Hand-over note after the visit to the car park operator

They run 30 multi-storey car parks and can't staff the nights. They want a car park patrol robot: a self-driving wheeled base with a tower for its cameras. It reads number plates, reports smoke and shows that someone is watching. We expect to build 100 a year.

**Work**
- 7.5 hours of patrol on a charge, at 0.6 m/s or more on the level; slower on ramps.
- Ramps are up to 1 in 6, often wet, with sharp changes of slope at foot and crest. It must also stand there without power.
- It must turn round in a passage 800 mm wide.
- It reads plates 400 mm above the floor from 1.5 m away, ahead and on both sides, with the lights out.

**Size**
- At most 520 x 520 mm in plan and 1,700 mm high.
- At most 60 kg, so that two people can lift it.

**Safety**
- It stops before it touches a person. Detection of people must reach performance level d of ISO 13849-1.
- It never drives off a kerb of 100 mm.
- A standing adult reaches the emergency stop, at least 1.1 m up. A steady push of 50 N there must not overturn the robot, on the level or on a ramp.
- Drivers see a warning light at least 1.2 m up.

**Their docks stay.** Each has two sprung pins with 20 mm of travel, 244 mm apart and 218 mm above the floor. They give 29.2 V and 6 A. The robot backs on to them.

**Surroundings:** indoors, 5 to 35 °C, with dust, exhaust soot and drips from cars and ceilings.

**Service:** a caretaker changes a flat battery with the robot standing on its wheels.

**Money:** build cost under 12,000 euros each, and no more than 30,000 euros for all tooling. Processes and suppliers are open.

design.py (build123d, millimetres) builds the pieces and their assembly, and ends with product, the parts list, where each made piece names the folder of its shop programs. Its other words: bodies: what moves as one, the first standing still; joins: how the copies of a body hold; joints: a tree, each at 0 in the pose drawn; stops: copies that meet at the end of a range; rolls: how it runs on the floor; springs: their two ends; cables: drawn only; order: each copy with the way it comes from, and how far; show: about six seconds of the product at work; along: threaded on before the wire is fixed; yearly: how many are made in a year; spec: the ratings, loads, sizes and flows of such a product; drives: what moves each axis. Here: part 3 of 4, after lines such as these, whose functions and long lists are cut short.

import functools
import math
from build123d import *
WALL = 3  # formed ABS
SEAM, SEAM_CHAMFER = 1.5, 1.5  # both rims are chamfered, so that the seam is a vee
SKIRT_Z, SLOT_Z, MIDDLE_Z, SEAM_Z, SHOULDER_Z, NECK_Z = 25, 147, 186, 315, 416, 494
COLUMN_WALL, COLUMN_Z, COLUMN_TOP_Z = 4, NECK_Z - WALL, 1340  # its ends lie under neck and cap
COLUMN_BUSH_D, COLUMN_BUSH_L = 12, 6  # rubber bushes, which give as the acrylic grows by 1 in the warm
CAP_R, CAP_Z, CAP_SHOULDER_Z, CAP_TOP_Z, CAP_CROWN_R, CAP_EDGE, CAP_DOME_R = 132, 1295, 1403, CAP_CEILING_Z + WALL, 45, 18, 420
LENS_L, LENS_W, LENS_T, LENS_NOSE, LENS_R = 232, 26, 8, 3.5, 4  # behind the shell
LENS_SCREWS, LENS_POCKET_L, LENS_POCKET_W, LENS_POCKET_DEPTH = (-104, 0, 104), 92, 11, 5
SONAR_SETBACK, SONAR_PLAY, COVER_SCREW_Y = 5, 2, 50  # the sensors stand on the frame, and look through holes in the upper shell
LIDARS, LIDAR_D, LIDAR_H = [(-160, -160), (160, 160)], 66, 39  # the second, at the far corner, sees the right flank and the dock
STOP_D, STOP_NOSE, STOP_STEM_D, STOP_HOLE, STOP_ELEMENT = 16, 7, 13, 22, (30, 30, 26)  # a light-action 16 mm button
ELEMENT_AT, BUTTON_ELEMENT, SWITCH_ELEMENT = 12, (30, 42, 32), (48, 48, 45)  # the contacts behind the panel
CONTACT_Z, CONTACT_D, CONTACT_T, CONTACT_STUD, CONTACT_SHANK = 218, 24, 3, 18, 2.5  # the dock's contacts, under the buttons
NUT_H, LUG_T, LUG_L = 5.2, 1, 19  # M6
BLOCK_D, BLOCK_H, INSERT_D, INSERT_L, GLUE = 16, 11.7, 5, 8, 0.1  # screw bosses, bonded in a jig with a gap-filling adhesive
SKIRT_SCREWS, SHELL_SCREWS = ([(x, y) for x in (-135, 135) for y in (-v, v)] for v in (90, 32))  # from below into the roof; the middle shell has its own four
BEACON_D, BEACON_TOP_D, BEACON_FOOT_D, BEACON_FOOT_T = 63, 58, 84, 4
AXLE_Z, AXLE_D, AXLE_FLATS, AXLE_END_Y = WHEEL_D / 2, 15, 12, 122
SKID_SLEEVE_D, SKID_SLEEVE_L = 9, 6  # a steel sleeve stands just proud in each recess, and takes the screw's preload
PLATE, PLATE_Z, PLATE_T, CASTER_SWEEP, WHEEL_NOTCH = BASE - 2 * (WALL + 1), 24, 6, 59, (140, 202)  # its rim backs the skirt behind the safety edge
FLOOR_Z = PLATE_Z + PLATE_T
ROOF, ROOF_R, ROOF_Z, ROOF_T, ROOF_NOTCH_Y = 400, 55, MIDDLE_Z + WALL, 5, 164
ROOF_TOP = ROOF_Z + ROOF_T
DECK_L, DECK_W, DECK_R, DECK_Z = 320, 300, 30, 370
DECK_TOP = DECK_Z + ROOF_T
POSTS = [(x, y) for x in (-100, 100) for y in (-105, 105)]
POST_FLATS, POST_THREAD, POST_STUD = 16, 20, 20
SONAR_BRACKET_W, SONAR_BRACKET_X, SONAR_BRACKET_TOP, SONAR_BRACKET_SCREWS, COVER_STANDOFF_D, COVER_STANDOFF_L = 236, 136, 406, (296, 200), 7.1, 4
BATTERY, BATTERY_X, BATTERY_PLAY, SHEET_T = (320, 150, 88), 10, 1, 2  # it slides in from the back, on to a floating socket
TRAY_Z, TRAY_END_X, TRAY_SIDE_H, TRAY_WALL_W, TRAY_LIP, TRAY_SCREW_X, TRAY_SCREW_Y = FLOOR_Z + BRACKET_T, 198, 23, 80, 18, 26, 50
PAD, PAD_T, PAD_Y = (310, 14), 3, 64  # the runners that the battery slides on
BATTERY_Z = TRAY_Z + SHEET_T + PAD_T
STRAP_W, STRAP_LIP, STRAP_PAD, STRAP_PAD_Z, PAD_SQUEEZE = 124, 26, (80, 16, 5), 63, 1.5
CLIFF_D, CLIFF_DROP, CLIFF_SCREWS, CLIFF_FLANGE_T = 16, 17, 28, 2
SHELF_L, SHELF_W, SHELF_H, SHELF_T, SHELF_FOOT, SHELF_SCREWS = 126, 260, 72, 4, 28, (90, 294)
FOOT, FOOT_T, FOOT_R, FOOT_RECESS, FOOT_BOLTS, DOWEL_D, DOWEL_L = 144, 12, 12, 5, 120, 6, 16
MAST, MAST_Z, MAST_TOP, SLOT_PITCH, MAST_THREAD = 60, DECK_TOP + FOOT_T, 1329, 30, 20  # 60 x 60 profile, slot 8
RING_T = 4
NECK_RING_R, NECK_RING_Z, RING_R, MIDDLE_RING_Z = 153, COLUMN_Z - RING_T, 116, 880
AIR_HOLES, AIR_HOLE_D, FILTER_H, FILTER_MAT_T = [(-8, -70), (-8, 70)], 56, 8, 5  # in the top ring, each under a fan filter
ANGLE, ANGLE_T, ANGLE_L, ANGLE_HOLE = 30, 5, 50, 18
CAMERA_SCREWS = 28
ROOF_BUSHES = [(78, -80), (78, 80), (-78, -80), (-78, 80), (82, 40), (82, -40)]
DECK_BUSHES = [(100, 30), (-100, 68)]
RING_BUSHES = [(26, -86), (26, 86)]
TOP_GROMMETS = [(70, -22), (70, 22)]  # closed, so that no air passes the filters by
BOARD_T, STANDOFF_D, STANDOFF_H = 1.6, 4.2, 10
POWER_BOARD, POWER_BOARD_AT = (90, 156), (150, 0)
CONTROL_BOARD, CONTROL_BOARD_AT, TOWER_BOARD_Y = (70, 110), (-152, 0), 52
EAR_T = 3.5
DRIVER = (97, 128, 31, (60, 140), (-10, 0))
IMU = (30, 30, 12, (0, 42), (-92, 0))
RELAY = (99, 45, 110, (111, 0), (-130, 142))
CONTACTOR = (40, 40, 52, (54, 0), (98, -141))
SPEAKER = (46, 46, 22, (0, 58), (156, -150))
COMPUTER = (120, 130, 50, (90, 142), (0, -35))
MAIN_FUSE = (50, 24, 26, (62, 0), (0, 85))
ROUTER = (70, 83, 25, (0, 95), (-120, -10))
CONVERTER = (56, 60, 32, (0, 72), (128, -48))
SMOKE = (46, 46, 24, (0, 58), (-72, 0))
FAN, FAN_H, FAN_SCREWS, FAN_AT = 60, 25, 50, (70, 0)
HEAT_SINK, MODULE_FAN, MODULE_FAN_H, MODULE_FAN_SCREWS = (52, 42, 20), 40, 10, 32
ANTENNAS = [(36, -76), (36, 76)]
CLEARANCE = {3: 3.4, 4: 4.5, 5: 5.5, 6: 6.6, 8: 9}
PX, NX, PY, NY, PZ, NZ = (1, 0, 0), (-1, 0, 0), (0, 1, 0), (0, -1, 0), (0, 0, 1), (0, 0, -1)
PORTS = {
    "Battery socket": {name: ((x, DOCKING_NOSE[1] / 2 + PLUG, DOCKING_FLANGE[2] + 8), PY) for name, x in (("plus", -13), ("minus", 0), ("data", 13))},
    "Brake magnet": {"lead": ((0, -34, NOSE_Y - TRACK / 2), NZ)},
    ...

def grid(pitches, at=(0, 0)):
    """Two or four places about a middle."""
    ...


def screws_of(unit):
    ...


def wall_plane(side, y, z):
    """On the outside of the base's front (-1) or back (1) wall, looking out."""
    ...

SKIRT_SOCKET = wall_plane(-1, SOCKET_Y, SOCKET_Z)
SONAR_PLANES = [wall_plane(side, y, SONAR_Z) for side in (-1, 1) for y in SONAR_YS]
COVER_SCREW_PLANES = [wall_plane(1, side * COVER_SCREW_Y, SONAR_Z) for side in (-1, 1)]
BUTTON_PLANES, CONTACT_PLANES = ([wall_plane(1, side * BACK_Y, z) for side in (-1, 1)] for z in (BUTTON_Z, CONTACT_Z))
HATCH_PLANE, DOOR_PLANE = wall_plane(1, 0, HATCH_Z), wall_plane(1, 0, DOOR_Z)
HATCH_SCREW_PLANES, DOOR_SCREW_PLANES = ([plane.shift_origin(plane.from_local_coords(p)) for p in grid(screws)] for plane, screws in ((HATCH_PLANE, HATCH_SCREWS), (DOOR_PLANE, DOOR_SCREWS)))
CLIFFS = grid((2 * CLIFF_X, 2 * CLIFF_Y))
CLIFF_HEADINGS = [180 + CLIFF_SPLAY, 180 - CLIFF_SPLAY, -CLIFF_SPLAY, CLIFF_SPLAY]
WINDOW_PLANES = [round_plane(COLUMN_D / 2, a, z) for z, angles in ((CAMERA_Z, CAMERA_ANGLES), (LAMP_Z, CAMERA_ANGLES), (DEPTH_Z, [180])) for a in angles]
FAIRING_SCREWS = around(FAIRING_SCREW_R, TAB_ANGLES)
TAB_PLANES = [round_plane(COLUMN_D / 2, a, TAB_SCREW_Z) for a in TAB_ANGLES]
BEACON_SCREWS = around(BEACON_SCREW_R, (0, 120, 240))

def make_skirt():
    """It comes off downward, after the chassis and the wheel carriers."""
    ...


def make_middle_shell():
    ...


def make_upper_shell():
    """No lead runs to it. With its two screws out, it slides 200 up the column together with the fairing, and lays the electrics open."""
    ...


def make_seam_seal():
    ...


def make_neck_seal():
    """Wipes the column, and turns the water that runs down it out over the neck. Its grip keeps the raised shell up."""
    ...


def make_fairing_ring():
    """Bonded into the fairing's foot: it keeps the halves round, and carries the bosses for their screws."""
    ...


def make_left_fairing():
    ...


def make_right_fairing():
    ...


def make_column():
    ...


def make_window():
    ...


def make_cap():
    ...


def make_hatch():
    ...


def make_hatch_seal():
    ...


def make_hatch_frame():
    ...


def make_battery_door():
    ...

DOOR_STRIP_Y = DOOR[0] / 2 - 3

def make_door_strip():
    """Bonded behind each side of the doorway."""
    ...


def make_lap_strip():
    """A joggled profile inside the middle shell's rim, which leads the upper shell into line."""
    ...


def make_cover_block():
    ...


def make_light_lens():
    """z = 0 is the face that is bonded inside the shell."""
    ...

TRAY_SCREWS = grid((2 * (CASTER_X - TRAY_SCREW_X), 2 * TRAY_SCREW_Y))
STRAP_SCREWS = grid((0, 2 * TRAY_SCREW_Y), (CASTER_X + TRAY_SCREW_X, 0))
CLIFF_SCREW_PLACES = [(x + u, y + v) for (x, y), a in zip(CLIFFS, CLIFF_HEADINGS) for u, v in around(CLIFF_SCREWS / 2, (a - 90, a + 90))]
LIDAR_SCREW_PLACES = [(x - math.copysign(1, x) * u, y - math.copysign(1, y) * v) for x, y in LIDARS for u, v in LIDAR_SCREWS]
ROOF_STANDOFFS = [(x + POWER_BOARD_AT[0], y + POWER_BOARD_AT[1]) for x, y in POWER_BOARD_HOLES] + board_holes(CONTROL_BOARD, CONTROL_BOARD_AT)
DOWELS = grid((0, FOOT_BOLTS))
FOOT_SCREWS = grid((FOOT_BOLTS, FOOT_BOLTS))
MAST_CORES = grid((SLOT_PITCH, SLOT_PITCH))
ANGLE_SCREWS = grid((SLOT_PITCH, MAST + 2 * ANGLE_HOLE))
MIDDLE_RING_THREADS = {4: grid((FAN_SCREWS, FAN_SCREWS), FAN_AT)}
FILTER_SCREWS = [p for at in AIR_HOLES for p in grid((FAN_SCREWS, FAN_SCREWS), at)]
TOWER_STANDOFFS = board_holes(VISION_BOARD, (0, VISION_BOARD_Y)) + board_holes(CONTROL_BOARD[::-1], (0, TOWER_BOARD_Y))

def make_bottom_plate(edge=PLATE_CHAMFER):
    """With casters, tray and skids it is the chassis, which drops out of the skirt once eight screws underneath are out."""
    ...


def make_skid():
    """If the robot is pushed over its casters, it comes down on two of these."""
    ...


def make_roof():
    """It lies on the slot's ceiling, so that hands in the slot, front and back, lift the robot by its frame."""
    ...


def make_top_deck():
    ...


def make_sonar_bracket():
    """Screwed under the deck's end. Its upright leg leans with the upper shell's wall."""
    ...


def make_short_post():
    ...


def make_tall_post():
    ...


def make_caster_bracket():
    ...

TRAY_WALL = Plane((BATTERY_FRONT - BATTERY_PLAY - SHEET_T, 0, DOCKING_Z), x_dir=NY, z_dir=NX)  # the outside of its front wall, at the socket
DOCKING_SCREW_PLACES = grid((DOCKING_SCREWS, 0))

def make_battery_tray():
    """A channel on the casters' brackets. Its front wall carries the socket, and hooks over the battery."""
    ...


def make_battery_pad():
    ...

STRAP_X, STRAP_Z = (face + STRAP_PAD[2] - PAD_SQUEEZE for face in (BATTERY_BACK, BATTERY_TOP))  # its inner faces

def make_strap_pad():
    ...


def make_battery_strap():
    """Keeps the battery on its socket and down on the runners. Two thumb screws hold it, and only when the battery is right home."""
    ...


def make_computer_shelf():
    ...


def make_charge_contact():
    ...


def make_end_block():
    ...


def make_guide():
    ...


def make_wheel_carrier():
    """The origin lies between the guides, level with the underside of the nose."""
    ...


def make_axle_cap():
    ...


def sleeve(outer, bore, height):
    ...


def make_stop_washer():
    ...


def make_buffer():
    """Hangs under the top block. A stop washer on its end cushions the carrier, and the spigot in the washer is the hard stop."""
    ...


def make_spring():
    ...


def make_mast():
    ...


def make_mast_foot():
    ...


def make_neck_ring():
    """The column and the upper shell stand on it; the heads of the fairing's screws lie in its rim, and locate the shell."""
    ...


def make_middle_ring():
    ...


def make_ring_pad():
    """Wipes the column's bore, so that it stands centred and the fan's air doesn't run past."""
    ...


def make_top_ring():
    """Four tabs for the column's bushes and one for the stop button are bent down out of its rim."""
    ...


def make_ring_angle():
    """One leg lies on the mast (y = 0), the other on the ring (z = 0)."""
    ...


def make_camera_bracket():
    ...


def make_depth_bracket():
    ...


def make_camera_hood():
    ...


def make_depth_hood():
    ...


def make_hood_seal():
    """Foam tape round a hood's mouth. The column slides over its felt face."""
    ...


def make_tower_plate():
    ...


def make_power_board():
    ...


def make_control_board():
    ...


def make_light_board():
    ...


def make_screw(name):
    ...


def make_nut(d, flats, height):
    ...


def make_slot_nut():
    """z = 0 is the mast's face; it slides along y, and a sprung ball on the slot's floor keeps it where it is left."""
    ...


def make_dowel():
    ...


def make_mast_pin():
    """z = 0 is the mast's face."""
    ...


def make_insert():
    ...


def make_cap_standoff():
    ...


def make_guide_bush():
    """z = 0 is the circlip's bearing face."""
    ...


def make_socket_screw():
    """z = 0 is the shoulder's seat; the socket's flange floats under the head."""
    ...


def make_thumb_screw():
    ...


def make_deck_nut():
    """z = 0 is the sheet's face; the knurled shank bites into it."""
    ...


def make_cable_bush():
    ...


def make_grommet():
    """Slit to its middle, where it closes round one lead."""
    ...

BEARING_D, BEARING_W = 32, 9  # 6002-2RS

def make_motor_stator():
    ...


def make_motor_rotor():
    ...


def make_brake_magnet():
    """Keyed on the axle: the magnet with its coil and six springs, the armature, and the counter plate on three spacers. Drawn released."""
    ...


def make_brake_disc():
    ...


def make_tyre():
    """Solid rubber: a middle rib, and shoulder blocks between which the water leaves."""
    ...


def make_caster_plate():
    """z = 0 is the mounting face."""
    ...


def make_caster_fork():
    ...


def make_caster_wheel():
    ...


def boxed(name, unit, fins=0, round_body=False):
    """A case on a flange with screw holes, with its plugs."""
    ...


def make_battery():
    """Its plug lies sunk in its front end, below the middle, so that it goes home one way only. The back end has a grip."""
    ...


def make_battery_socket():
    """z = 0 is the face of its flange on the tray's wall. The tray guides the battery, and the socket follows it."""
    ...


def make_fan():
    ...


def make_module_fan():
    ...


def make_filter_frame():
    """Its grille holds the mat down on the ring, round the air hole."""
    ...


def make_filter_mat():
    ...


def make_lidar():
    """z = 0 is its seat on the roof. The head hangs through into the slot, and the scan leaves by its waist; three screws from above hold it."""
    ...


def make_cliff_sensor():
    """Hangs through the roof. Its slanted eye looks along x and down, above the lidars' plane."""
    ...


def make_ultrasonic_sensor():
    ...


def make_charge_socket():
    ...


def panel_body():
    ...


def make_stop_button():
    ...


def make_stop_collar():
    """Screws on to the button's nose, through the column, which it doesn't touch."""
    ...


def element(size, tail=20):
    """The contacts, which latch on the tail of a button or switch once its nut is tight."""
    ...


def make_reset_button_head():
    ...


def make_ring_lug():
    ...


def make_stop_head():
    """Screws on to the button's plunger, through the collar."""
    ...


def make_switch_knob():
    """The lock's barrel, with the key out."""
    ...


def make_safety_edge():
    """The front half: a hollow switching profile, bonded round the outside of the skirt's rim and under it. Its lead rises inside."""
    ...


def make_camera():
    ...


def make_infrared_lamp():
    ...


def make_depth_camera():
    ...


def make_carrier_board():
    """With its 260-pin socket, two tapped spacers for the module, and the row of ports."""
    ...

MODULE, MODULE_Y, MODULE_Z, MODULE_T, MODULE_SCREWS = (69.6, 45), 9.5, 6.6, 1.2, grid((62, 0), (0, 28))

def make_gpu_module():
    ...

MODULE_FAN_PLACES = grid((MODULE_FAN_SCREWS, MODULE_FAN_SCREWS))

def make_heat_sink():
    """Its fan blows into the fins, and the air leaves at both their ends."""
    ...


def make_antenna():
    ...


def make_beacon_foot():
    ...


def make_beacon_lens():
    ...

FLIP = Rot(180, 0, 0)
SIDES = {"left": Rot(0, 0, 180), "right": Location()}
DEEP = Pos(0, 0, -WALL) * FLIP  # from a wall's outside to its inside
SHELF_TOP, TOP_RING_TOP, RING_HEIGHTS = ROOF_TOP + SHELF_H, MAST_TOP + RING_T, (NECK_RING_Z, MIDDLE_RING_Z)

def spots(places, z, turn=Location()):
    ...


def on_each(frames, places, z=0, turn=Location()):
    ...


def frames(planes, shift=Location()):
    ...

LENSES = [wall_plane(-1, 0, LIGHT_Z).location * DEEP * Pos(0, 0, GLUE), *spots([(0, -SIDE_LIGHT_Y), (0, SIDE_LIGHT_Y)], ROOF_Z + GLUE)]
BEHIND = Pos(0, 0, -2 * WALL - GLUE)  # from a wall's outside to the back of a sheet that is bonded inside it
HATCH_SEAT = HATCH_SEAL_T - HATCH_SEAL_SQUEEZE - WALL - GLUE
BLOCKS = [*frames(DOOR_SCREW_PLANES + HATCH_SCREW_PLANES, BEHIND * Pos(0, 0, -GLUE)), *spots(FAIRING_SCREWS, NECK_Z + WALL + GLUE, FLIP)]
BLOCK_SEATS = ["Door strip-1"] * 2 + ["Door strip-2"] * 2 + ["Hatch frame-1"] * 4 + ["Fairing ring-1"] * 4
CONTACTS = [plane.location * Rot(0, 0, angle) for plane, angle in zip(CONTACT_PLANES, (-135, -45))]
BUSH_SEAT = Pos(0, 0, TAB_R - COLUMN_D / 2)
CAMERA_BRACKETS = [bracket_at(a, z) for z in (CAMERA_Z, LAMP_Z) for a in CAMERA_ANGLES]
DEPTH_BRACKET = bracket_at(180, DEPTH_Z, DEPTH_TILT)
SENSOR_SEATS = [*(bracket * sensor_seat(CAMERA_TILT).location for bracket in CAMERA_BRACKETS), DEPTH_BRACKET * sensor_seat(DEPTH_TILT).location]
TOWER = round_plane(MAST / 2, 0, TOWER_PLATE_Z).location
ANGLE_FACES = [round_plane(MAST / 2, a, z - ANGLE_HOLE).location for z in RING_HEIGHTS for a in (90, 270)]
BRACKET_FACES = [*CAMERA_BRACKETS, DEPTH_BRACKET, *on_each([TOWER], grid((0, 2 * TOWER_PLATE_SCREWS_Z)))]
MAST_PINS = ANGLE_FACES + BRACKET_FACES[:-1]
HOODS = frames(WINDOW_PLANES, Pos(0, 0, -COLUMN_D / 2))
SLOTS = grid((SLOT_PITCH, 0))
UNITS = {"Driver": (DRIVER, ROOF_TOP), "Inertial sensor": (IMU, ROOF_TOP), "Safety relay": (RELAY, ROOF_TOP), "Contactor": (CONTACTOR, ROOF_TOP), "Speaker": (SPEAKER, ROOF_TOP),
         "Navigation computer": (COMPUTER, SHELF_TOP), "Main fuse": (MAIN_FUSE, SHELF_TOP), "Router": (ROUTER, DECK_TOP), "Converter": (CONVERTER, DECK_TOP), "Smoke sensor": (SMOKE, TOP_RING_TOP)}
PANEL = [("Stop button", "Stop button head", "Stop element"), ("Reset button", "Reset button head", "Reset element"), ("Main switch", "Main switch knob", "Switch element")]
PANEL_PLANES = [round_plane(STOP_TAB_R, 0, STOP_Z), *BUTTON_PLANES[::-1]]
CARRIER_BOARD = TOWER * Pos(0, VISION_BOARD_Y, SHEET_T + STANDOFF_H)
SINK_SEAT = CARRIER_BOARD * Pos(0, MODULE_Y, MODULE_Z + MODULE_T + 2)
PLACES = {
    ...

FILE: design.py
    "Short post": spots(POSTS, FLOOR_Z),
    "Tall post": spots(POSTS, ROOF_TOP),
    "Post screw": spots(POSTS, PLATE_Z, FLIP) + spots(POSTS, DECK_TOP),
    "Battery tray": [Location()],
    "Tray screw": spots(TRAY_SCREWS, TRAY_Z + SHEET_T),
    "Battery pad": spots(grid((0, 2 * PAD_Y), (BATTERY_X, 0)), TRAY_Z + SHEET_T),
    "Battery socket": [TRAY_WALL.location],
    "Socket screw": on_each([TRAY_WALL.location], DOCKING_SCREW_PLACES),
    "Battery": [Pos(BATTERY_X, 0, BATTERY_Z)],
    "Battery strap": [Location()],
    "Strap pad": frames([Plane((STRAP_X, 0, STRAP_PAD_Z), x_dir=PY, z_dir=NX), Plane((STRAP_X - STRAP_PAD[1], 0, STRAP_Z), x_dir=PY, z_dir=NZ)]),
    "Strap screw": spots(STRAP_SCREWS, TRAY_Z + 2 * SHEET_T),
    "Cliff sensor": [Pos(x, y, ROOF_TOP) * Rot(0, 0, heading) for (x, y), heading in zip(CLIFFS, CLIFF_HEADINGS)],
    "Cliff sensor screw": spots(CLIFF_SCREW_PLACES, ROOF_TOP + CLIFF_FLANGE_T),
    "Charge contact": CONTACTS,
    "Contact nut": [place for z in (0, NUT_H + LUG_T) for place in on_each(CONTACTS, [(0, 0)], -WALL - z, FLIP)],
    "Ring lug": on_each(CONTACTS, [(0, 0)], -WALL - NUT_H, FLIP),
    "Skirt": [Location()],
    "Safety edge": [Location(), Rot(0, 0, 180)],
    "Charge socket": [SKIRT_SOCKET.location],
    "Door strip": [DOOR_PLANE.location * BEHIND * Rot(0, 0, angle) * Pos(DOOR_STRIP_Y, 0) for angle in (180, 0)],
    "Battery door": frames([DOOR_PLANE], Pos(0, 0, -WALL - GLUE)),
    "Door screw": frames(DOOR_SCREW_PLANES, Pos(0, 0, -GLUE)),
    "Middle shell": [Location()],
    "Seam seal": [Pos(0, 0, SEAM_Z - SEAM / 2)],
    "Light lens": LENSES,
    "Light board": on_each(LENSES, [(0, 0)], LENS_T + BOARD_T, FLIP),
    "Light screw": on_each(LENSES, [(x, 0) for x in LENS_SCREWS], LENS_T + BOARD_T),
    "Lap strip": [Rot(0, 0, a) * wall_plane(1, 0, SEAM_Z - SEAM).location * Pos(0, 0, -WALL - GLUE) * Rot(0, -90, 0) for a in range(0, 360, 90)],
    "Cover block": BLOCKS,
    "Insert": BLOCKS,
    "Hatch frame": frames([HATCH_PLANE], BEHIND),
    "Hatch seal": frames([HATCH_PLANE], Pos(0, 0, -WALL - GLUE)),
    "Hatch": frames([HATCH_PLANE], Pos(0, 0, HATCH_SEAT)),
    "Hatch screw": frames(HATCH_SCREW_PLANES, Pos(0, 0, HATCH_SEAT + WALL)),
    "Roof": [Pos(0, 0, ROOF_Z)],
    "Shell screw": spots(SHELL_SCREWS, MIDDLE_Z, FLIP),

    "Skirt screw": spots(SKIRT_SCREWS, MIDDLE_Z - WALL, FLIP),
    "Roof standoff": spots(ROOF_STANDOFFS, ROOF_Z),
    "Lidar": [Pos(*at, ROOF_TOP) * Rot(0, 0, angle) for at, angle in zip(LIDARS, (0, 180))],
    "Lidar screw": spots(LIDAR_SCREW_PLACES, ROOF_TOP + EAR_T),
    "Cable bush": spots(ROOF_BUSHES, ROOF_TOP) + spots(DECK_BUSHES, DECK_TOP) + [s for z in RING_HEIGHTS for s in spots(RING_BUSHES, z + RING_T)],
    "Grommet": spots(TOP_GROMMETS, TOP_RING_TOP),
    **{name: spots([unit[4]], z) for name, (unit, z) in UNITS.items()},
    "Unit screw": [s for unit, z in UNITS.values() for s in spots(screws_of(unit), z + EAR_T)],
    "Power board": spots([POWER_BOARD_AT], ROOF_TOP + STANDOFF_H),
    "Control board": [Pos(*CONTROL_BOARD_AT, ROOF_TOP + STANDOFF_H), TOWER * Pos(0, TOWER_BOARD_Y, SHEET_T + STANDOFF_H) * Rot(0, 0, 90)],
    "Board screw": spots(ROOF_STANDOFFS, ROOF_TOP + STANDOFF_H + BOARD_T) + on_each([TOWER], TOWER_STANDOFFS, SHEET_T + STANDOFF_H + BOARD_T) + on_each([CARRIER_BOARD], MODULE_SCREWS, MODULE_Z + MODULE_T),
    "Computer shelf": [Pos(0, 0, ROOF_TOP)],
    "Shelf screw": spots(grid(SHELF_SCREWS), ROOF_TOP + SHELF_T),
    "Top deck": [Pos(0, 0, DECK_Z)],
    "Deck nut": spots(FOOT_SCREWS, DECK_Z, FLIP),
    "Sonar bracket": [Rot(0, 0, 180), Location()],
    "Sonar bracket screw": spots(grid(SONAR_BRACKET_SCREWS), DECK_Z - SHEET_T, FLIP),
    "Cover standoff": frames(COVER_SCREW_PLANES, Pos(0, 0, -SONAR_SETBACK - SHEET_T)),
    "Mast foot": [Pos(0, 0, DECK_TOP)],
    "Dowel": spots(DOWELS, DECK_Z + 0.5),
    "Foot screw": spots(FOOT_SCREWS, MAST_Z),
    "Mast": [Pos(0, 0, MAST_Z)],
    "Mast screw": spots(MAST_CORES, DECK_TOP + FOOT_RECESS, FLIP) + spots(MAST_CORES, TOP_RING_TOP),
    "Mast pin": MAST_PINS,
    "Slot nut": on_each(ANGLE_FACES + BRACKET_FACES, SLOTS),
    "Ring angle": [Pos(0, 0, z) * Rot(0, 0, a) * Pos(0, MAST / 2) * Rot(0, 180, 0) for z in RING_HEIGHTS for a in (0, 180)],
    "Angle screw": on_each(ANGLE_FACES, SLOTS, ANGLE_T),
    "Ring screw": [s for z in RING_HEIGHTS for s in spots(ANGLE_SCREWS, z + RING_T)],
    "Neck ring": [Pos(0, 0, NECK_RING_Z)],
    "Middle ring": [Pos(0, 0, MIDDLE_RING_Z)],
    "Ring pad": [Pos(0, 0, MIDDLE_RING_Z + RING_T), Pos(0, 0, TOP_RING_TOP)],
    "Top ring": [Pos(0, 0, MAST_TOP)],
    "Fan": spots([FAN_AT], MIDDLE_RING_Z + RING_T),
    "Fan screw": spots(MIDDLE_RING_THREADS[4], MIDDLE_RING_Z + RING_T + FAN_H),
    "Filter frame": spots(AIR_HOLES, TOP_RING_TOP),
    "Filter mat": spots(AIR_HOLES, TOP_RING_TOP),
    "Filter screw": spots(FILTER_SCREWS, TOP_RING_TOP + FILTER_H),
    "Camera bracket": CAMERA_BRACKETS,
    "Depth bracket": [DEPTH_BRACKET],
    "Camera": SENSOR_SEATS[:3],
    "Infrared lamp": SENSOR_SEATS[3:6],
    "Depth camera": SENSOR_SEATS[6:],
    "Camera hood": HOODS[:6],
    "Depth hood": HOODS[6:],
    "Hood seal": HOODS,
    "Sensor screw": on_each(SENSOR_SEATS, grid((CAMERA_SCREWS, 0)), -SHEET_T, FLIP),
    "Slot screw": on_each(BRACKET_FACES, SLOTS, SHEET_T),
    "Tower plate": [TOWER],
    "Tower standoff": on_each([TOWER], TOWER_STANDOFFS),
    "Carrier board": [CARRIER_BOARD],
    "GPU module": [CARRIER_BOARD * Pos(0, MODULE_Y, MODULE_Z)],
    "Heat sink": [SINK_SEAT],
    "Module fan": [SINK_SEAT * Pos(0, 0, HEAT_SINK[2])],
    "Module fan screw": on_each([SINK_SEAT], MODULE_FAN_PLACES, HEAT_SINK[2] + MODULE_FAN_H),
    "Antenna": spots(ANTENNAS, TOP_RING_TOP),
    "Antenna nut": spots(ANTENNAS, MAST_TOP, FLIP),
    "Cap standoff": spots(BEACON_SCREWS, TOP_RING_TOP),
    "Upper shell": [Location()],
    "Neck seal": [Pos(0, 0, NECK_Z)],
    "Cover screw": frames(COVER_SCREW_PLANES),
    "Ultrasonic sensor": frames(SONAR_PLANES, Pos(0, 0, -SONAR_SETBACK)),
    "Panel nut M16": frames([SKIRT_SOCKET], DEEP) + frames(SONAR_PLANES, Pos(0, 0, -SONAR_SETBACK - SHEET_T) * FLIP) + frames(PANEL_PLANES[:1], Pos(0, 0, -RING_T) * FLIP),
    **{name: frames([plane], shift) for plane, names in zip(PANEL_PLANES, PANEL) for name, shift in zip(names, (Location(), Location(), Pos(0, 0, -ELEMENT_AT)))},
    "Stop button collar": frames(PANEL_PLANES[:1]),
    "Panel nut M22": frames(BUTTON_PLANES, DEEP),
    "Column": [Location()],
    "Window": frames(WINDOW_PLANES, Pos(0, 0, -COLUMN_WALL)),
    "Left fairing": [Location()],
    "Right fairing": [Location()],
    "Fairing ring": [Pos(0, 0, NECK_Z)],
    "Fairing screw": spots(FAIRING_SCREWS, NECK_Z - WALL, FLIP),
    "Column bush": frames(TAB_PLANES, BUSH_SEAT),
    "Column screw": frames(TAB_PLANES, BUSH_SEAT * Pos(0, 0, COLUMN_BUSH_L)),
    "Cap": [Location()],
    "Beacon foot": [Pos(0, 0, CAP_TOP_Z)],
    "Beacon lens": [Pos(0, 0, CAP_TOP_Z + BEACON_FOOT_T)],
    "Beacon screw": spots(BEACON_SCREWS, CAP_TOP_Z + BEACON_FOOT_T),
}

SCREWS = {
    "Caster screw": "ISO7380 M6x10", "Skid screw": "ISO7380 M6x12", "Bracket screw": "ISO7380 M6x12", "Guide screw": "ISO7380 M6x20", "End block screw": "ISO7380 M6x16", "Axle screw": "ISO4762 M6x25",
    "Post screw": "ISO7380 M8x20", "Tray screw": "ISO7380 M5x8", "Shelf screw": "ISO7380 M4x8", "Cliff sensor screw": "ISO7380 M3x6", "Door screw": "ISO7380 M4x16",
    "Light screw": "ISO7380 M3x8", "Hatch screw": "ISO7380 M4x16", "Shell screw": "ISO7380 M4x8", "Skirt screw": "ISO7380 M4x12", "Lidar screw": "ISO7380 M4x8", "Unit screw": "ISO7380 M4x8", "Sonar bracket screw": "ISO7380 M4x8",
    "Board screw": "ISO7380 M3x6", "Foot screw": "ISO4762 M8x25", "Mast screw": "ISO7380 M8x20", "Angle screw": "ISO7380 M5x12", "Ring screw": "ISO7380 M5x10",
    "Fan screw": "ISO7380 M4x30", "Sensor screw": "ISO7380 M3x6", "Slot screw": "ISO7380 M5x10", "Cover screw": "ISO7380 M4x8", "Fairing screw": "ISO7380 M4x12",
    "Column screw": "ISO7380 M4x10", "Beacon screw": "ISO7380 M4x16", "Filter screw": "ISO7380 M4x12", "Module fan screw": "ISO7380 M3x16",
}


def placed(name, piece=None):
    piece = piece or make_screw(SCREWS[name])
    return [place * piece for place in PLACES[name]]


# ================================================================ the harness
BEND = 3.6  # in diameters
RED, BLACK_LEAD, SHEATH, YELLOW, DATA = "red rubber", "black rubber", "dark grey rubber", "yellow rubber", "#2a62b0 rubber"


def port(name):
    """Where a lead leaves "Piece-copy.port", and which way."""
    copy, plug = name.split(".")
    piece, number = copy.rsplit("-", 1)
    point, way = PORTS[piece][plug]
    there = Plane(PLACES[piece][int(number) - 1] * Plane(point, z_dir=way).location)
    return there.origin, there.z_dir


def cable(d, finish, corners, moving=None, carried=0):
    """Straight from corner to corner, and round each in an arc. The first so many points are carried by the moving body."""
    corners = [Vector(c) for c in corners]
    points = [(corners[0], (corners[1] - corners[0]).normalized())]
    for a, b, c in zip(corners, corners[1:], corners[2:]):
        before, after = (b - a).normalized(), (c - b).normalized()
        turn = math.radians(before.get_angle(after))
        if turn > 0.01:
            radius = max(BEND * d, 4 / turn)
            start, inward = b - before * (radius * math.tan(turn / 2)), (after - before * before.dot(after)).normalized()
            steps = math.ceil(turn / 0.9)
            for t in (turn * k / steps for k in range(steps + 1)):
                at = start + before * (radius * math.sin(t)) + inward * (radius * (1 - math.cos(t)))
                if min((at - points[-1][0]).length, (at - corners[-1]).length) > 2:
                    points.append((at, before * math.cos(t) + inward * math.sin(t)))
    points.append((corners[-1], (corners[-1] - corners[-2]).normalized()))
    return {"d": d, "finish": finish, "through": [[moving if k < carried else "frame", [round(v, 2) for v in at], [round(v, 4) for v in way]] for k, (at, way) in enumerate(points)]}


def lead(d, finish, first, last, reaches, *corners):
    """From port to port; reaches: how far it runs straight out of each, to its first corner."""
    (a, out), (b, back) = port(first), port(last)
    return cable(d, finish, [a, a + out * reaches[0], *corners, b + back * reaches[1], b])


def motor_lead(side, sign):
    """Out of the hollow axle, along the carrier's groove, and in a free S up to the roof."""
    end, _ = port(f"Driver-1.{side}")
    x, y = ROOF_BUSHES[1][0], sign * MOTOR_LEAD_Y
    corners = [(0, sign * AXLE_END_Y, AXLE_Z), (0, y, AXLE_Z), (0, y, MOTOR_LOOP_Z), (x, y, MOTOR_LOOP_Z), (x, y, MOTOR_ARCH_Z), (end.X, end.Y, MOTOR_ARCH_Z), end]
    return cable(6, BLACK_LEAD, corners, f"{side} carrier", 4)


def brake_lead(side, sign, heights, *corners):
    """From the magnet along the carrier, in a free elbow round its end, and up beside the motor's lead. heights: of the arch, and over the board."""
    start, _ = port(f"Brake magnet-{list(SIDES).index(side) + 1}.lead")
    end, up = port(f"Power board-1.{side}_brake")
    x, outer, inner = BRAKE_LEAD_X, *(sign * y for y in BRAKE_LEAD_YS)
    way = [start, (0, outer, start.Z), (x, outer, start.Z), (x, inner, start.Z), (x, inner, heights[0]), *corners, end + up * heights[1], end]
    return cable(3, BLACK_LEAD, way, f"{side} carrier", 4)


MOTOR_LEAD_Y, MOTOR_LOOP_Z, MOTOR_ARCH_Z = 82, 125, 257
BRAKE_LEAD_X, BRAKE_LEAD_YS = 74, (128, 88)
BEACON_LOOP = [(70, -22, 1362), (95, 35, 1375), (10, 52, 1390), (-50, 48, 1398), (-45, 0, 1408)]  # a service loop, so that the cap lifts clear of its standoffs
CABLES = [
    motor_lead("left", -1), motor_lead("right", 1),
    brake_lead("left", -1, (236, 30)),
    brake_lead("right", 1, (236, 42), (180, 71, 247)),
    # main current
    lead(5, RED, "Battery socket-1.plus", "Main fuse-1.line", (48, 19), (-79, 69, 153), (-63, 85, 318)),
    lead(5, RED, "Main fuse-1.load", "Switch element-1.line", (11, 10), (69, 14, 337)),
    lead(5, RED, "Switch element-1.load", "Power board-1.battery_plus", (20, 28)),
    lead(5, BLACK_LEAD, "Battery socket-1.minus", "Power board-1.battery_minus", (52, 37), (75, 35, 170), (77, 38, 242)),
    lead(4, RED, "Power board-1.drive_plus", "Contactor-1.line", (28, 14), (125, -64, 257)),
    lead(4, RED, "Contactor-1.load", "Driver-1.plus", (23, 25)),
    lead(4, BLACK_LEAD, "Power board-1.drive_minus", "Driver-1.minus", (33, 6), (94, 12, 239)),
    # charging
    lead(3, RED, "Ring lug-1.lead", "Power board-1.dock_plus", (10, 28), (193, -90, 229)),
    lead(3, BLACK_LEAD, "Ring lug-2.lead", "Power board-1.dock_minus", (10, 28), (205, 94, 229)),
    lead(5, SHEATH, "Charge socket-1.lead", "Power board-1.socket", (22, 37), (-160, -51, 139), (71, -38, 165), (84, -32, 242)),
    lead(4, RED, "Power board-1.charge", "Main fuse-1.charge", (109, 23)),
    lead(3, SHEATH, "Power board-1.sense", "Control board-1.in4", (30, 38)),
    lead(3, DATA, "Battery socket-1.data", "Navigation computer-1.battery", (54, 12), (81, -33, 179)),
    # supplies, two cores each
    lead(5, SHEATH, "Power board-1.converter", "Converter-1.line", (22, 20), (106, 26, 370), (115, 26, 432)),
    lead(4, SHEATH, "Converter-1.computer", "Navigation computer-1.supply", (16, 16), (110, 22, 429), (92, 22, 296)),
    lead(4, SHEATH, "Converter-1.tower", "Carrier board-1.supply", (16, 20), (32, -80, 449), (32, -81, 883)),
    lead(4, SHEATH, "Power board-1.router", "Router-1.supply", (106, 16), (-99, 65, 354), (-120, 61, 422)),
    lead(4, SHEATH, "Power board-1.base", "Control board-1.supply", (37, 37)),
    lead(4, SHEATH, "Power board-1.tower", "Control board-2.supply", (36, 33), (114, -3, 264), (90, 62, 461), (28, 83, 481), (28, 84, 1194), (77, 75, 1208)),
    # the stop circuit
    lead(4, YELLOW, "Power board-1.relay", "Safety relay-1.supply", (112, 16)),
    lead(4, YELLOW, "Safety relay-1.coil", "Contactor-1.coil", (11, 10), (-48, 153, 333), (62, -51, 319)),
    lead(4, YELLOW, "Safety relay-1.sto", "Driver-1.sto", (10, 10), (-116, 108, 324), (-86, 65, 265)),
    lead(5, YELLOW, "Safety relay-1.monitor", "Driver-1.monitor", (30, 10), (-118, 99, 321), (-87, 71, 282)),
    lead(3, YELLOW, "Safety relay-1.brake_feed", "Driver-1.brake", (12, 10), (-89, 114, 317), (-64, 80, 258)),
    lead(3, YELLOW, "Safety relay-1.brake", "Power board-1.brake", (13, 84), (165, 73, 308)),
    lead(4, YELLOW, "Safety relay-1.stop", "Stop element-1.lead", (76, 16), (23, 96, 411), (42, 75, 1254)),
    lead(4, YELLOW, "Safety relay-1.reset", "Reset element-1.lead", (17, 10), (116, 124, 283)),
    lead(3, YELLOW, "Safety relay-1.front_edge", "Safety edge-1.lead", (13, 37), (-151, 111, 317), (-86, 83, 201), (-85, 83, 182)),
    lead(3, YELLOW, "Safety relay-1.rear_edge", "Safety edge-2.lead", (11, 36), (63, 1, 321), (81, -51, 255), (86, -80, 186)),
    lead(6, YELLOW, "Safety relay-1.front_field", "Lidar-1.field", (26, 15)),
    lead(6, YELLOW, "Safety relay-1.rear_field", "Lidar-2.field", (21, 100)),
    lead(3, YELLOW, "Safety relay-1.front_cliff", "Cliff sensor-2.before", (13, 113)),
    lead(3, YELLOW, "Cliff sensor-2.after", "Cliff sensor-1.before", (25, 23)),
    lead(3, YELLOW, "Safety relay-1.rear_cliff", "Cliff sensor-4.after", (12, 10), (45, 92, 280), (127, 95, 239)),
    lead(3, YELLOW, "Cliff sensor-3.after", "Cliff sensor-4.before", (18, 18), (192, -17, 226)),
    lead(3, YELLOW, "Switch element-1.release", "Power board-1.release", (10, 39)),
    lead(3, DATA, "Safety relay-1.status", "Navigation computer-1.safety", (16, 65)),
    # CAN, Ethernet and aerials
    lead(4, DATA, "Navigation computer-1.can", "Control board-1.can_in", (2, 70)),
    lead(4, DATA, "Control board-1.can_out", "Driver-1.can_in", (42, 6)),
    lead(4, DATA, "Driver-1.can_out", "Control board-2.can_in", (28, 36), (-94, 71, 406), (20, 81, 427), (21, 81, 875)),
    lead(4, DATA, "Navigation computer-1.lan", "Router-1.lan", (16, 16), (-90, 60, 299), (-110, 60, 419)),
    lead(4, DATA, "Router-1.tower", "Carrier board-1.lan", (15, 21), (27, -78, 447), (28, -78, 885)),
    lead(4, DATA, "Lidar-1.data", "Navigation computer-1.front_lidar", (10, 32)),
    lead(4, DATA, "Lidar-2.data", "Navigation computer-1.rear_lidar", (11, 10)),
    lead(3, BLACK_LEAD, "Router-1.left", "Antenna-1.lead", (40, 8), (22, -78, 472), (22, -78, 885)),
    lead(3, BLACK_LEAD, "Router-1.right", "Antenna-2.lead", (42, 2), (18, 85, 472), (18, 84, 1002)),
    # the base's sensors, speaker and lights
    lead(3, SHEATH, "Speaker-1.lead", "Navigation computer-1.audio", (51, 77)),
    lead(3, SHEATH, "Inertial sensor-1.lead", "Control board-1.in3", (20, 30)),
    lead(3, SHEATH, "Control board-1.in1", "Ultrasonic sensor-1.after", (22, 11), (-180, -131, 371)),
    lead(3, SHEATH, "Ultrasonic sensor-1.before", "Ultrasonic sensor-2.after", (12, 12)),
    lead(3, SHEATH, "Ultrasonic sensor-2.before", "Ultrasonic sensor-3.after", (12, 12)),
    lead(3, SHEATH, "Control board-1.in2", "Ultrasonic sensor-4.before", (119, 83), (-171, -126, 354), (-165, -126, 382)),
    lead(3, SHEATH, "Ultrasonic sensor-4.after", "Ultrasonic sensor-5.before", (12, 12)),
    lead(3, SHEATH, "Ultrasonic sensor-5.after", "Ultrasonic sensor-6.before", (12, 12)),
    lead(4, SHEATH, "Control board-1.out3", "Light board-1.lead", (33, 21), (-184, 57, 239)),
    lead(4, SHEATH, "Control board-1.out1", "Light board-2.lead", (33, 22), (-91, -38, 239), (-71, -135, 228)),
    lead(4, SHEATH, "Control board-1.out4", "Light board-3.lead", (33, 22), (-88, 46, 239), (-71, 135, 228)),
    # the tower's cameras, lamps, fan and smoke sensor
    lead(4, SHEATH, "Camera-3.lead", "Carrier board-1.left", (14, 21), (41, -69, 1296), (86, -44, 1207)),
    lead(4, SHEATH, "Camera-2.lead", "Carrier board-1.front", (15, 33), (-21, 40, 1299), (72, 36, 1273)),
    lead(4, SHEATH, "Camera-1.lead", "Carrier board-1.right", (29, 14), (88, 51, 1243)),
    lead(4, SHEATH, "Depth camera-1.lead", "Carrier board-1.depth", (15, 20), (28, 80, 878)),
    lead(3, SHEATH, "Control board-2.out1", "Infrared lamp-1.before", (36, 52)),
    lead(3, SHEATH, "Infrared lamp-1.after", "Infrared lamp-2.before", (38, 2)),
    lead(3, SHEATH, "Control board-2.out4", "Infrared lamp-3.after", (30, 44)),
    lead(3, SHEATH, "Control board-2.out3", "Beacon foot-1.lead", (22, 10), (70, -22, 1330), *BEACON_LOOP),
    lead(3, SHEATH, "Control board-2.out2", "Fan-1.lead", (35, 14)),
    lead(2, SHEATH, "Carrier board-1.fan", "Module fan-1.lead", (10, 10)),
    lead(3, SHEATH, "Control board-2.in4", "Smoke sensor-1.lead", (22, 12), (70, 22, 1311), (70, 22, 1343)),
]


if __name__ == "__main__":
    assembly = Compound(children=[
        *placed("Bottom plate", make_bottom_plate()),  # Bottom plate
        *placed("Caster bracket", make_caster_bracket()),  # Caster bracket
        *placed("Caster plate", make_caster_plate()),  # Caster plate
        *placed("Caster fork", make_caster_fork()),  # Caster fork
        *placed("Caster wheel", make_caster_wheel()),  # Caster wheel
        *placed("Caster screw"),  # Caster screw
        *placed("Bracket screw"),  # Bracket screw
        *placed("Skid", make_skid()),  # Skid
        *placed("Skid sleeve", sleeve(SKID_SLEEVE_D, 6.2, SKID_SLEEVE_L)),  # Skid sleeve
        *placed("Skid screw"),  # Skid screw
        *placed("End block", make_end_block()),  # End block
        *placed("Guide", make_guide()),  # Guide
        *placed("Guide screw"),  # Guide screw
        *placed("End block screw"),  # End block screw
        *placed("Stop washer", make_stop_washer()),  # Stop washer
        *placed("Spring", make_spring()),  # Spring
        *placed("Buffer", make_buffer()),  # Buffer
        *placed("Wheel carrier", make_wheel_carrier()),  # Wheel carrier
        *placed("Guide bush", make_guide_bush()),  # Guide bush
        *placed("Axle cap", make_axle_cap()),  # Axle cap
        *placed("Axle screw"),  # Axle screw
        *placed("Motor stator", make_motor_stator()),  # Motor stator
        *placed("Motor rotor", make_motor_rotor()),  # Motor rotor
        *placed("Tyre", make_tyre()),  # Tyre
        *placed("Brake magnet", make_brake_magnet()),  # Brake magnet
        *placed("Brake disc", make_brake_disc()),  # Brake disc
        *placed("Hub bearing inner ring", sleeve(20.4, AXLE_D, BEARING_W)),  # Hub bearing inner ring
        *placed("Hub bearing outer ring", sleeve(BEARING_D, 22.4, BEARING_W)),  # Hub bearing outer ring
        *placed("Short post", make_short_post()),  # Short post
        *placed("Tall post", make_tall_post()),  # Tall post
        *placed("Post screw"),  # Post screw
        *placed("Battery tray", make_battery_tray()),  # Battery tray
        *placed("Tray screw"),  # Tray screw
        *placed("Battery pad", make_battery_pad()),  # Battery pad
        *placed("Battery socket", make_battery_socket()),  # Battery socket
        *placed("Socket screw", make_socket_screw()),  # Socket screw
        *placed("Battery", make_battery()),  # Battery
        *placed("Battery strap", make_battery_strap()),  # Battery strap
        *placed("Strap pad", make_strap_pad()),  # Strap pad
        *placed("Strap screw", make_thumb_screw()),  # Strap screw
        *placed("Cliff sensor", make_cliff_sensor()),  # Cliff sensor
        *placed("Cliff sensor screw"),  # Cliff sensor screw
        *placed("Charge contact", make_charge_contact()),  # Charge contact
        *placed("Contact nut", make_nut(6, 10, NUT_H)),  # Contact nut
        *placed("Ring lug", make_ring_lug()),  # Ring lug
        *placed("Skirt", make_skirt()),  # Skirt
        *placed("Safety edge", make_safety_edge()),  # Safety edge
        *placed("Charge socket", make_charge_socket()),  # Charge socket
        *placed("Door strip", make_door_strip()),  # Door strip
        *placed("Battery door", make_battery_door()),  # Battery door
        *placed("Door screw"),  # Door screw
        *placed("Middle shell", make_middle_shell()),  # Middle shell
        *placed("Seam seal", make_seam_seal()),  # Seam seal
        *placed("Light lens", make_light_lens()),  # Light lens
        *placed("Light board", make_light_board()),  # Light board
        *placed("Light screw"),  # Light screw
        *placed("Lap strip", make_lap_strip()),  # Lap strip
        *placed("Cover block", make_cover_block()),  # Cover block
        *placed("Insert", make_insert()),  # Insert
        *placed("Hatch frame", make_hatch_frame()),  # Hatch frame
        *placed("Hatch seal", make_hatch_seal()),  # Hatch seal
        *placed("Hatch", make_hatch()),  # Hatch
        *placed("Hatch screw"),  # Hatch screw
        *placed("Roof", make_roof()),  # Roof
        *placed("Shell screw"),  # Shell screw
        *placed("Skirt screw"),  # Skirt screw
        *placed("Roof standoff", sleeve(STANDOFF_D, 3, ROOF_T + STANDOFF_H)),  # Roof standoff
        *placed("Lidar", make_lidar()),  # Lidar
        *placed("Lidar screw"),  # Lidar screw
        *placed("Cable bush", make_cable_bush()),  # Cable bush
        *placed("Grommet", make_grommet()),  # Grommet
        *placed("Driver", boxed("Driver", DRIVER)),  # Driver
        *placed("Inertial sensor", boxed("Inertial sensor", IMU)),  # Inertial sensor
        *placed("Safety relay", boxed("Safety relay", RELAY)),  # Safety relay
        *placed("Contactor", boxed("Contactor", CONTACTOR, round_body=True)),  # Contactor
        *placed("Speaker", boxed("Speaker", SPEAKER, round_body=True)),  # Speaker
        *placed("Navigation computer", boxed("Navigation computer", COMPUTER, fins=17)),  # Navigation computer
        *placed("Main fuse", boxed("Main fuse", MAIN_FUSE)),  # Main fuse
        *placed("Router", boxed("Router", ROUTER)),  # Router
        *placed("Converter", boxed("Converter", CONVERTER)),  # Converter
        *placed("Smoke sensor", boxed("Smoke sensor", SMOKE, round_body=True)),  # Smoke sensor
        *placed("Unit screw"),  # Unit screw
        *placed("Power board", make_power_board()),  # Power board
        *placed("Control board", make_control_board()),  # Control board
        *placed("Board screw"),  # Board screw
        *placed("Computer shelf", make_computer_shelf()),  # Computer shelf
        *placed("Shelf screw"),  # Shelf screw
        *placed("Top deck", make_top_deck()),  # Top deck
        *placed("Deck nut", make_deck_nut()),  # Deck nut
        *placed("Sonar bracket", make_sonar_bracket()),  # Sonar bracket
        *placed("Sonar bracket screw"),  # Sonar bracket screw
        *placed("Cover standoff", sleeve(COVER_STANDOFF_D, 4, COVER_STANDOFF_L)),  # Cover standoff
        *placed("Mast foot", make_mast_foot()),  # Mast foot
        *placed("Dowel", make_dowel()),  # Dowel
        *placed("Foot screw"),  # Foot screw
        *placed("Mast", make_mast()),  # Mast
        *placed("Mast screw"),  # Mast screw
        *placed("Mast pin", make_mast_pin()),  # Mast pin
        *placed("Slot nut", make_slot_nut()),  # Slot nut
        *placed("Ring angle", make_ring_angle()),  # Ring angle
        *placed("Angle screw"),  # Angle screw
        *placed("Ring screw"),  # Ring screw
        *placed("Neck ring", make_neck_ring()),  # Neck ring
        *placed("Middle ring", make_middle_ring()),  # Middle ring
        *placed("Ring pad", make_ring_pad()),  # Ring pad
        *placed("Top ring", make_top_ring()),  # Top ring
        *placed("Fan", make_fan()),  # Fan
        *placed("Fan screw"),  # Fan screw
        *placed("Filter frame", make_filter_frame()),  # Filter frame
        *placed("Filter mat", make_filter_mat()),  # Filter mat
        *placed("Filter screw"),  # Filter screw
        *placed("Camera bracket", make_camera_bracket()),  # Camera bracket
        *placed("Depth bracket", make_depth_bracket()),  # Depth bracket
        *placed("Camera", make_camera()),  # Camera
        *placed("Infrared lamp", make_infrared_lamp()),  # Infrared lamp
        *placed("Depth camera", make_depth_camera()),  # Depth camera
        *placed("Camera hood", make_camera_hood()),  # Camera hood
        *placed("Depth hood", make_depth_hood()),  # Depth hood
        *placed("Hood seal", make_hood_seal()),  # Hood seal
        *placed("Sensor screw"),  # Sensor screw
        *placed("Slot screw"),  # Slot screw
        *placed("Tower plate", make_tower_plate()),  # Tower plate
        *placed("Tower standoff", sleeve(STANDOFF_D, 3, SHEET_T + STANDOFF_H)),  # Tower standoff
        *placed("Carrier board", make_carrier_board()),  # Carrier board
        *placed("GPU module", make_gpu_module()),  # GPU module
        *placed("Heat sink", make_heat_sink()),  # Heat sink
        *placed("Module fan", make_module_fan()),  # Module fan
        *placed("Module fan screw"),  # Module fan screw
        *placed("Antenna", make_antenna()),  # Antenna
        *placed("Antenna nut", make_nut(6, 10, 3.2)),  # Antenna nut
        *placed("Cap standoff", make_cap_standoff()),  # Cap standoff
        *placed("Upper shell", make_upper_shell()),  # Upper shell
        *placed("Neck seal", make_neck_seal()),  # Neck seal
        *placed("Cover screw"),  # Cover screw
        *placed("Ultrasonic sensor", make_ultrasonic_sensor()),  # Ultrasonic sensor
        *placed("Panel nut M16", make_nut(16, 20, 5)),  # Panel nut M16
        *placed("Stop button", make_stop_button()),  # Stop button
        *placed("Stop button head", make_stop_head()),  # Stop button head
        *placed("Stop button collar", make_stop_collar()),  # Stop button collar
        *placed("Stop element", element(STOP_ELEMENT, STOP_D - 2)),  # Stop element
        *placed("Reset button", panel_body()),  # Reset button
        *placed("Reset button head", make_reset_button_head()),  # Reset button head
        *placed("Reset element", element(BUTTON_ELEMENT)),  # Reset element
        *placed("Main switch", panel_body()),  # Main switch
        *placed("Main switch knob", make_switch_knob()),  # Main switch knob
        *placed("Switch element", element(SWITCH_ELEMENT)),  # Switch element
        *placed("Panel nut M22", make_nut(22, 28, 6)),  # Panel nut M22
        *placed("Column", make_column()),  # Column
        *placed("Window", make_window()),  # Window
        *placed("Left fairing", make_left_fairing()),  # Left fairing
        *placed("Right fairing", make_right_fairing()),  # Right fairing
        *placed("Fairing ring", make_fairing_ring()),  # Fairing ring
        *placed("Fairing screw"),  # Fairing screw
        *placed("Column bush", sleeve(COLUMN_BUSH_D, CLEARANCE[4], COLUMN_BUSH_L)),  # Column bush
        *placed("Column screw"),  # Column screw
        *placed("Cap", make_cap()),  # Cap
        *placed("Beacon foot", make_beacon_foot()),  # Beacon foot
        *placed("Beacon lens", make_beacon_lens()),  # Beacon lens
        *placed("Beacon screw"),  # Beacon screw
    ])


def each(name, *numbers):
    """The names of a piece's copies: all of them, or those with these numbers."""
    return [f"{name}-{k}" for k in numbers or range(1, len(PLACES[name]) + 1)]


def some(name, first, count):
    return each(name, *range(first, first + count))


def put(copies, way=None, travel=40):
    return {"put": each(copies) if isinstance(copies, str) else copies, **({"from": list(way), "travel": travel} if way else {})}


def axis_of(name, number, sense=1):
    """The z of a copy's own coordinates."""
    return tuple(round(sense * v, 5) for v in Plane(PLACES[name][number - 1]).z_dir)


def along(name, *numbers, sense=1, travel=40):
    """One step for each copy, which comes along its own axis."""
    return [put(each(name, k), axis_of(name, k, sense), travel) for k in numbers or range(1, len(PLACES[name]) + 1)]


def group(name, steps, way, travel):
    return [{"group": name, "steps": steps}, put(["@" + name], way, travel)]


def made(name, material, finish, **words):
    return {name: {"folder": name.lower().replace(" ", "_"), "material": material, "finish": finish, **words}}

def bought(name, what, finish, material, grams, *threads):
    return {name: {"bought": what, "finish": finish, "material": material, "grams": grams, **({"threads": list(threads)} if threads else {})}}


def thread(male, d, pitch, z0, z1, at=(0, 0)):
    return {"male": male, "d": d, "pitch": pitch, "from": [*at, z0], "to": [*at, z1]}


def motor_parts(k):
    return [f"Motor stator-{k}", f"Motor rotor-{k}", f"Tyre-{k}", f"Brake magnet-{k}", f"Brake disc-{k}", *some("Hub bearing inner ring", 2 * k - 1, 2), *some("Hub bearing outer ring", 2 * k - 1, 2)]


def guides(k):
    """The top block with its two guides and its buffer."""
    return [put([f"End block-{2 * k}"]), put(some("Guide", 2 * k - 1, 2), NZ), *group(f"buffer {k}", [put([f"Buffer-{k}"]), put([f"Stop washer-{k + 4}"], NZ, 10)], NZ, 40), put(some("Guide screw", 3 * k + 2, 3), PZ)]


def wheel_carrier(k):
    pair = 2 * k - 1
    return [put([f"Wheel carrier-{k}"]), put(some("Guide bush", pair, 2), NZ), put(some("Guide bush", pair + 4, 2), PZ),
            put(motor_parts(k), NZ, 120), put([f"Axle cap-{k}"], NZ), put(some("Axle screw", pair, 2), NZ)]


def caster(k):
    return [put([f"Caster bracket-{k}"]), put([f"Caster plate-{k}", f"Caster fork-{k}", f"Caster wheel-{k}"], NZ, 90), put(some("Caster screw", 4 * k - 3, 4), NZ, 20)]


def bosses(seat):
    """Cover blocks with their inserts, each bonded behind that piece."""
    numbers = [k for k, copy in enumerate(BLOCK_SEATS, 1) if copy == seat]
    return [step for k in numbers for step in group(f"boss {k}", [put([f"Cover block-{k}"]), *along("Insert", k, travel=12)], axis_of("Cover block", k, -1), 30)]


def slot_nuts(first, count):
    """Slid down from the top to the height of their pin, where they stay."""
    return put(some("Slot nut", first, count), PZ, MAST_TOP + 20 - min(PLACES["Slot nut"][k - 1].position.Z for k in range(first, first + count)))


def sensor(k, bracket, unit, cover):
    seat = axis_of("Sensor screw", 2 * k)
    face = axis_of("Slot screw", 2 * k)
    steps = [put([bracket]), put([unit], [-v for v in seat]), put(some("Sensor screw", 2 * k - 1, 2), seat, 15), put([cover], [-v for v in seat]), put([f"Hood seal-{k}"], face, 20)]
    return [*along("Mast pin", k + 4, travel=15), slot_nuts(2 * k + 7, 2), *group(f"sensor {k}", steps, face, 100), put(some("Slot screw", 2 * k - 1, 2), face, 20)]


def ring(k, name):
    return [*along("Mast pin", 2 * k - 1, 2 * k, travel=15), slot_nuts(4 * k - 3, 4), *(step for i in (2 * k - 1, 2 * k) for step in (put([f"Ring angle-{i}"], axis_of("Angle screw", 2 * i)), put(some("Angle screw", 2 * i - 1, 2), axis_of("Angle screw", 2 * i), 20))),
            put(name, PZ, MAST_TOP - RING_HEIGHTS[k - 1] + 20), put(some("Ring screw", 4 * k - 3, 4), PZ), put(some("Cable bush", 7 + 2 * k, 2), PZ)]


def units(*names):
    counts = {name: len(screws_of(unit)) for name, (unit, _) in UNITS.items()}
    first = {name: 1 + sum(list(counts.values())[:k]) for k, name in enumerate(counts)}
    return [put([f"{name}-1" for name in names], PZ, 120), put([copy for name in names for copy in some("Unit screw", first[name], counts[name])], PZ, 20)]


WHITE, GREY_POWDER, ZINC, ANODISED, BLACK = "#f1eeea plastic", "dark grey paint", "zinc steel", "aluminium", "black plastic"
HUB_SERVO = "hub servo motor 5 inch, 24 V 200 W, 4 Nm, with treaded rubber tyre 125 x 43, encoder and spring-applied brake 4 Nm, on two 6002-2RS bearings"
SWIVEL_CASTER = "swivel castor 63 mm, polyurethane, 80 kg"
BEACON = "LED beacon 12 V 2 W, red"
GPU = "GPU module 69.6 x 45, 15 W, with its heat sink"
FILTER = "fan filter 60 x 60, with a changeable G3 mat"
STOP, RESET, SWITCH = "emergency stop button 16 mm, latching at 10.5 N, with a screw-on collar and head of 40", "push button 22 mm, flush", "key operator 22 mm, flush, three positions: push, off, on"
PANEL_THREAD = thread(True, 22, 1, 0, -ELEMENT_AT)
SENSOR_COPIES, HOOD_COPIES = each("Camera") + each("Infrared lamp") + each("Depth camera"), each("Camera hood") + each("Depth hood")
SENSOR_THREADS = [thread(False, 3, 0.5, 0, 6, at) for at in grid((CAMERA_SCREWS, 0))]

product = {
    "name": "Car park patrol robot",
    "yearly": 100,
    "pieces": {
        **made("Skirt", "ABS", WHITE), **made("Middle shell", "ABS", WHITE), **made("Upper shell", "ABS", WHITE),
        **made("Left fairing", "ABS", WHITE), **made("Right fairing", "ABS", WHITE), **made("Cap", "ABS", WHITE), **made("Hatch", "ABS", WHITE),
        **made("Column", "acrylic", "#26282f plastic"), **made("Window", "acrylic", "#16161c plastic"), **made("Light lens", "acrylic", "#19c8ff plastic"),
        **made("Lap strip", "ABS", WHITE), **made("Cover block", "ABS", WHITE), **made("Fairing ring", "ABS", WHITE), **made("Neck seal", "foam", "black rubber"),
        **made("Hatch frame", "ABS", WHITE), **made("Hatch seal", "foam", "black rubber"), **made("Battery door", "ABS", WHITE), **made("Door strip", "ABS", WHITE),
        **made("Bottom plate", "mild steel S235", GREY_POWDER), **made("Caster bracket", "mild steel S235", ZINC),
        **made("Short post", "free-cutting steel 11SMnPb30", ZINC), **made("Tall post", "free-cutting steel 11SMnPb30", ZINC, threads=[thread(True, 8, 1.25, -3, -POST_STUD)]),
        **made("Roof", "aluminium 5052-H32", ANODISED), **made("Top deck", "aluminium 5052-H32", ANODISED), **made("Sonar bracket", "aluminium 5052-H32", ANODISED),
        **made("Battery tray", "steel DC01", ZINC), **made("Battery strap", "steel DC01", ZINC), **made("Computer shelf", "aluminium 5052-H32", ANODISED),
        **made("Battery pad", "ABS", WHITE), **made("Strap pad", "foam", "black rubber"),
        **made("Charge contact", "brass C360", "chrome", threads=[thread(True, 6, 1, -CONTACT_SHANK, -CONTACT_STUD)]),
        **made("End block", "aluminium 6061-T6", ANODISED), **made("Guide", "hardened shaft steel", "chrome"), **made("Wheel carrier", "aluminium 6061-T6", ANODISED),
        **made("Axle cap", "mild steel S235", ZINC), **made("Stop washer", "rubber EPDM", "black rubber"), **made("Spring", "spring steel", "blackened steel"),
        **made("Mast", "aluminium 6063-T6", ANODISED), **made("Mast foot", "aluminium 6061-T6", ANODISED), **made("Ring angle", "aluminium 6063-T6", ANODISED),
        **made("Neck ring", "aluminium 5052-H32", ANODISED), **made("Middle ring", "aluminium 5052-H32", ANODISED), **made("Top ring", "aluminium 5052-H32", ANODISED), **made("Ring pad", "foam", "black rubber"),
        **made("Camera bracket", "aluminium 5052-H32", ANODISED), **made("Depth bracket", "aluminium 5052-H32", ANODISED), **made("Tower plate", "aluminium 5052-H32", ANODISED),
        **made("Buffer", "aluminium 6061-T6", ANODISED), **made("Skid", "acetal (POM)", BLACK), **made("Camera hood", "PA12", BLACK), **made("Depth hood", "PA12", BLACK),
        **made("Power board", "FR4", "green plastic"), **made("Control board", "FR4", "green plastic"), **made("Light board", "FR4", "white plastic"),
        **bought("Motor stator", HUB_SERVO, "steel", "steel", 950), **bought("Motor rotor", HUB_SERVO, "black paint", "aluminium", 800), **bought("Tyre", HUB_SERVO, "black rubber", "rubber NR", 230),
        **bought("Brake magnet", HUB_SERVO, ZINC, "steel", 450), **bought("Brake disc", HUB_SERVO, "dark grey plastic", "phenolic laminate", 40),
        **bought("Hub bearing inner ring", HUB_SERVO, "steel", "bearing steel", 10), **bought("Hub bearing outer ring", HUB_SERVO, "steel", "bearing steel", 20),
        **bought("Caster plate", SWIVEL_CASTER, ZINC, "steel", 140), **bought("Caster fork", SWIVEL_CASTER, ZINC, "steel", 150), **bought("Caster wheel", SWIVEL_CASTER, "#8a4a44 plastic", "polyurethane", 85),
        **bought("Guide bush", "linear ball bush LM12UU, 12 x 21 x 30, sealed, with circlip", "steel", "bearing steel", 42),
        **bought("Battery", "LiFePO4 battery pack 25.6 V 35 Ah with protection board (BMS, 40 A), thermistor and gauge on CAN", "#2b4a8c plastic", "ABS", 7650),
        **bought("Battery socket", "drawer connector for floating mount, two poles of 50 A and four signal pins", BLACK, "PBT", 45),
        **bought("Socket screw", "float-mount shoulder screw M3, shoulder 4 x 3.7, head 11", ZINC, "steel", 2, thread(True, 3, 0.5, 0, -2.5)),
        **bought("Strap screw", "knurled thumb screw DIN 464 M5 x 10", ZINC, "steel", 15, thread(True, 5, 0.8, 0, -10)),
        **bought("Driver", "dual servo driver 24 V, 15 A rated and 30 A peak a channel, CAN, with inrush limiter, stop input, two-channel safe torque off, ready contact, encoder outputs and a short-circuit-proof brake output of 1 A", "black paint", "aluminium", 430),
        **bought("Inertial sensor", "inertial sensor 5 V, 9 axes", "#c86414 paint", "aluminium", 30),
        **bought("Safety relay", "configurable safety relay 20-30 V 5 W, 20 safe inputs, 12 safe outputs, a relay contact, and a speed and direction monitor for two encoders, for screw mounting", "yellow plastic", "PA6", 350),
        **bought("Contactor", "DC contactor 50 A, coil 24 V 2 W with suppressor and mirror contact", BLACK, "PBT", 150),
        **bought("Speaker", "loudspeaker 4 ohm 3 W", BLACK, "ABS", 60),
        **bought("Navigation computer", "fanless computer 19 V 25 W with CAN and speaker output", "dark grey paint", "aluminium", 950),
        **bought("Main fuse", "fuse holder with 30 A 58 V fuse", BLACK, "PA6", 45),
        **bought("Router", "4G and Wi-Fi router 12 V 4 W", "#30486e paint", "aluminium", 130),
        **bought("Converter", "DC-DC converter 18-36 V to 19 V 5 A", "aluminium", "aluminium", 230),
        **bought("Smoke sensor", "smoke and heat sensor 5 V", "white plastic", "ABS", 35),
        **bought("Lidar", "safety laser scanner 80 x 80 x 95, type 3, 270 degrees, 5 m protective and 20 m measuring range, 24 V 6 W, with switchable fields, two safe outputs and Ethernet", "#1c1a2c plastic", "aluminium", 800),
        **bought("Cliff sensor", "time-of-flight cliff sensor 24 V, 1 m, switching output for series wiring, set to 0.53 m", BLACK, "ABS", 10),
        **bought("Ultrasonic sensor", "ultrasonic sensor 5 V, M16, bus type", "#55585c plastic", "PBT", 14, thread(True, 16, 1, 0, -14)),
        **bought("Charge socket", "charge socket M16, 30 V 10 A, with rubber cover", BLACK, "PA6", 20, thread(True, 16, 1, 0, -14)),
        **bought("Stop button", STOP, "yellow plastic", "PA6", 10, thread(True, STOP_D, 1, 0, -ELEMENT_AT), thread(True, STOP_D, 1, STOP_NOSE, 2), thread(False, 10, 1, STOP_NOSE, -2)),
        **bought("Stop button collar", STOP, "#e8e2d0 plastic", "PA6", 12, thread(False, STOP_D, 1, 2, STOP_NOSE + 1)),
        **bought("Stop button head", STOP, "red plastic", "PA6", 16, thread(True, 10, 1, STOP_NOSE, 0)),
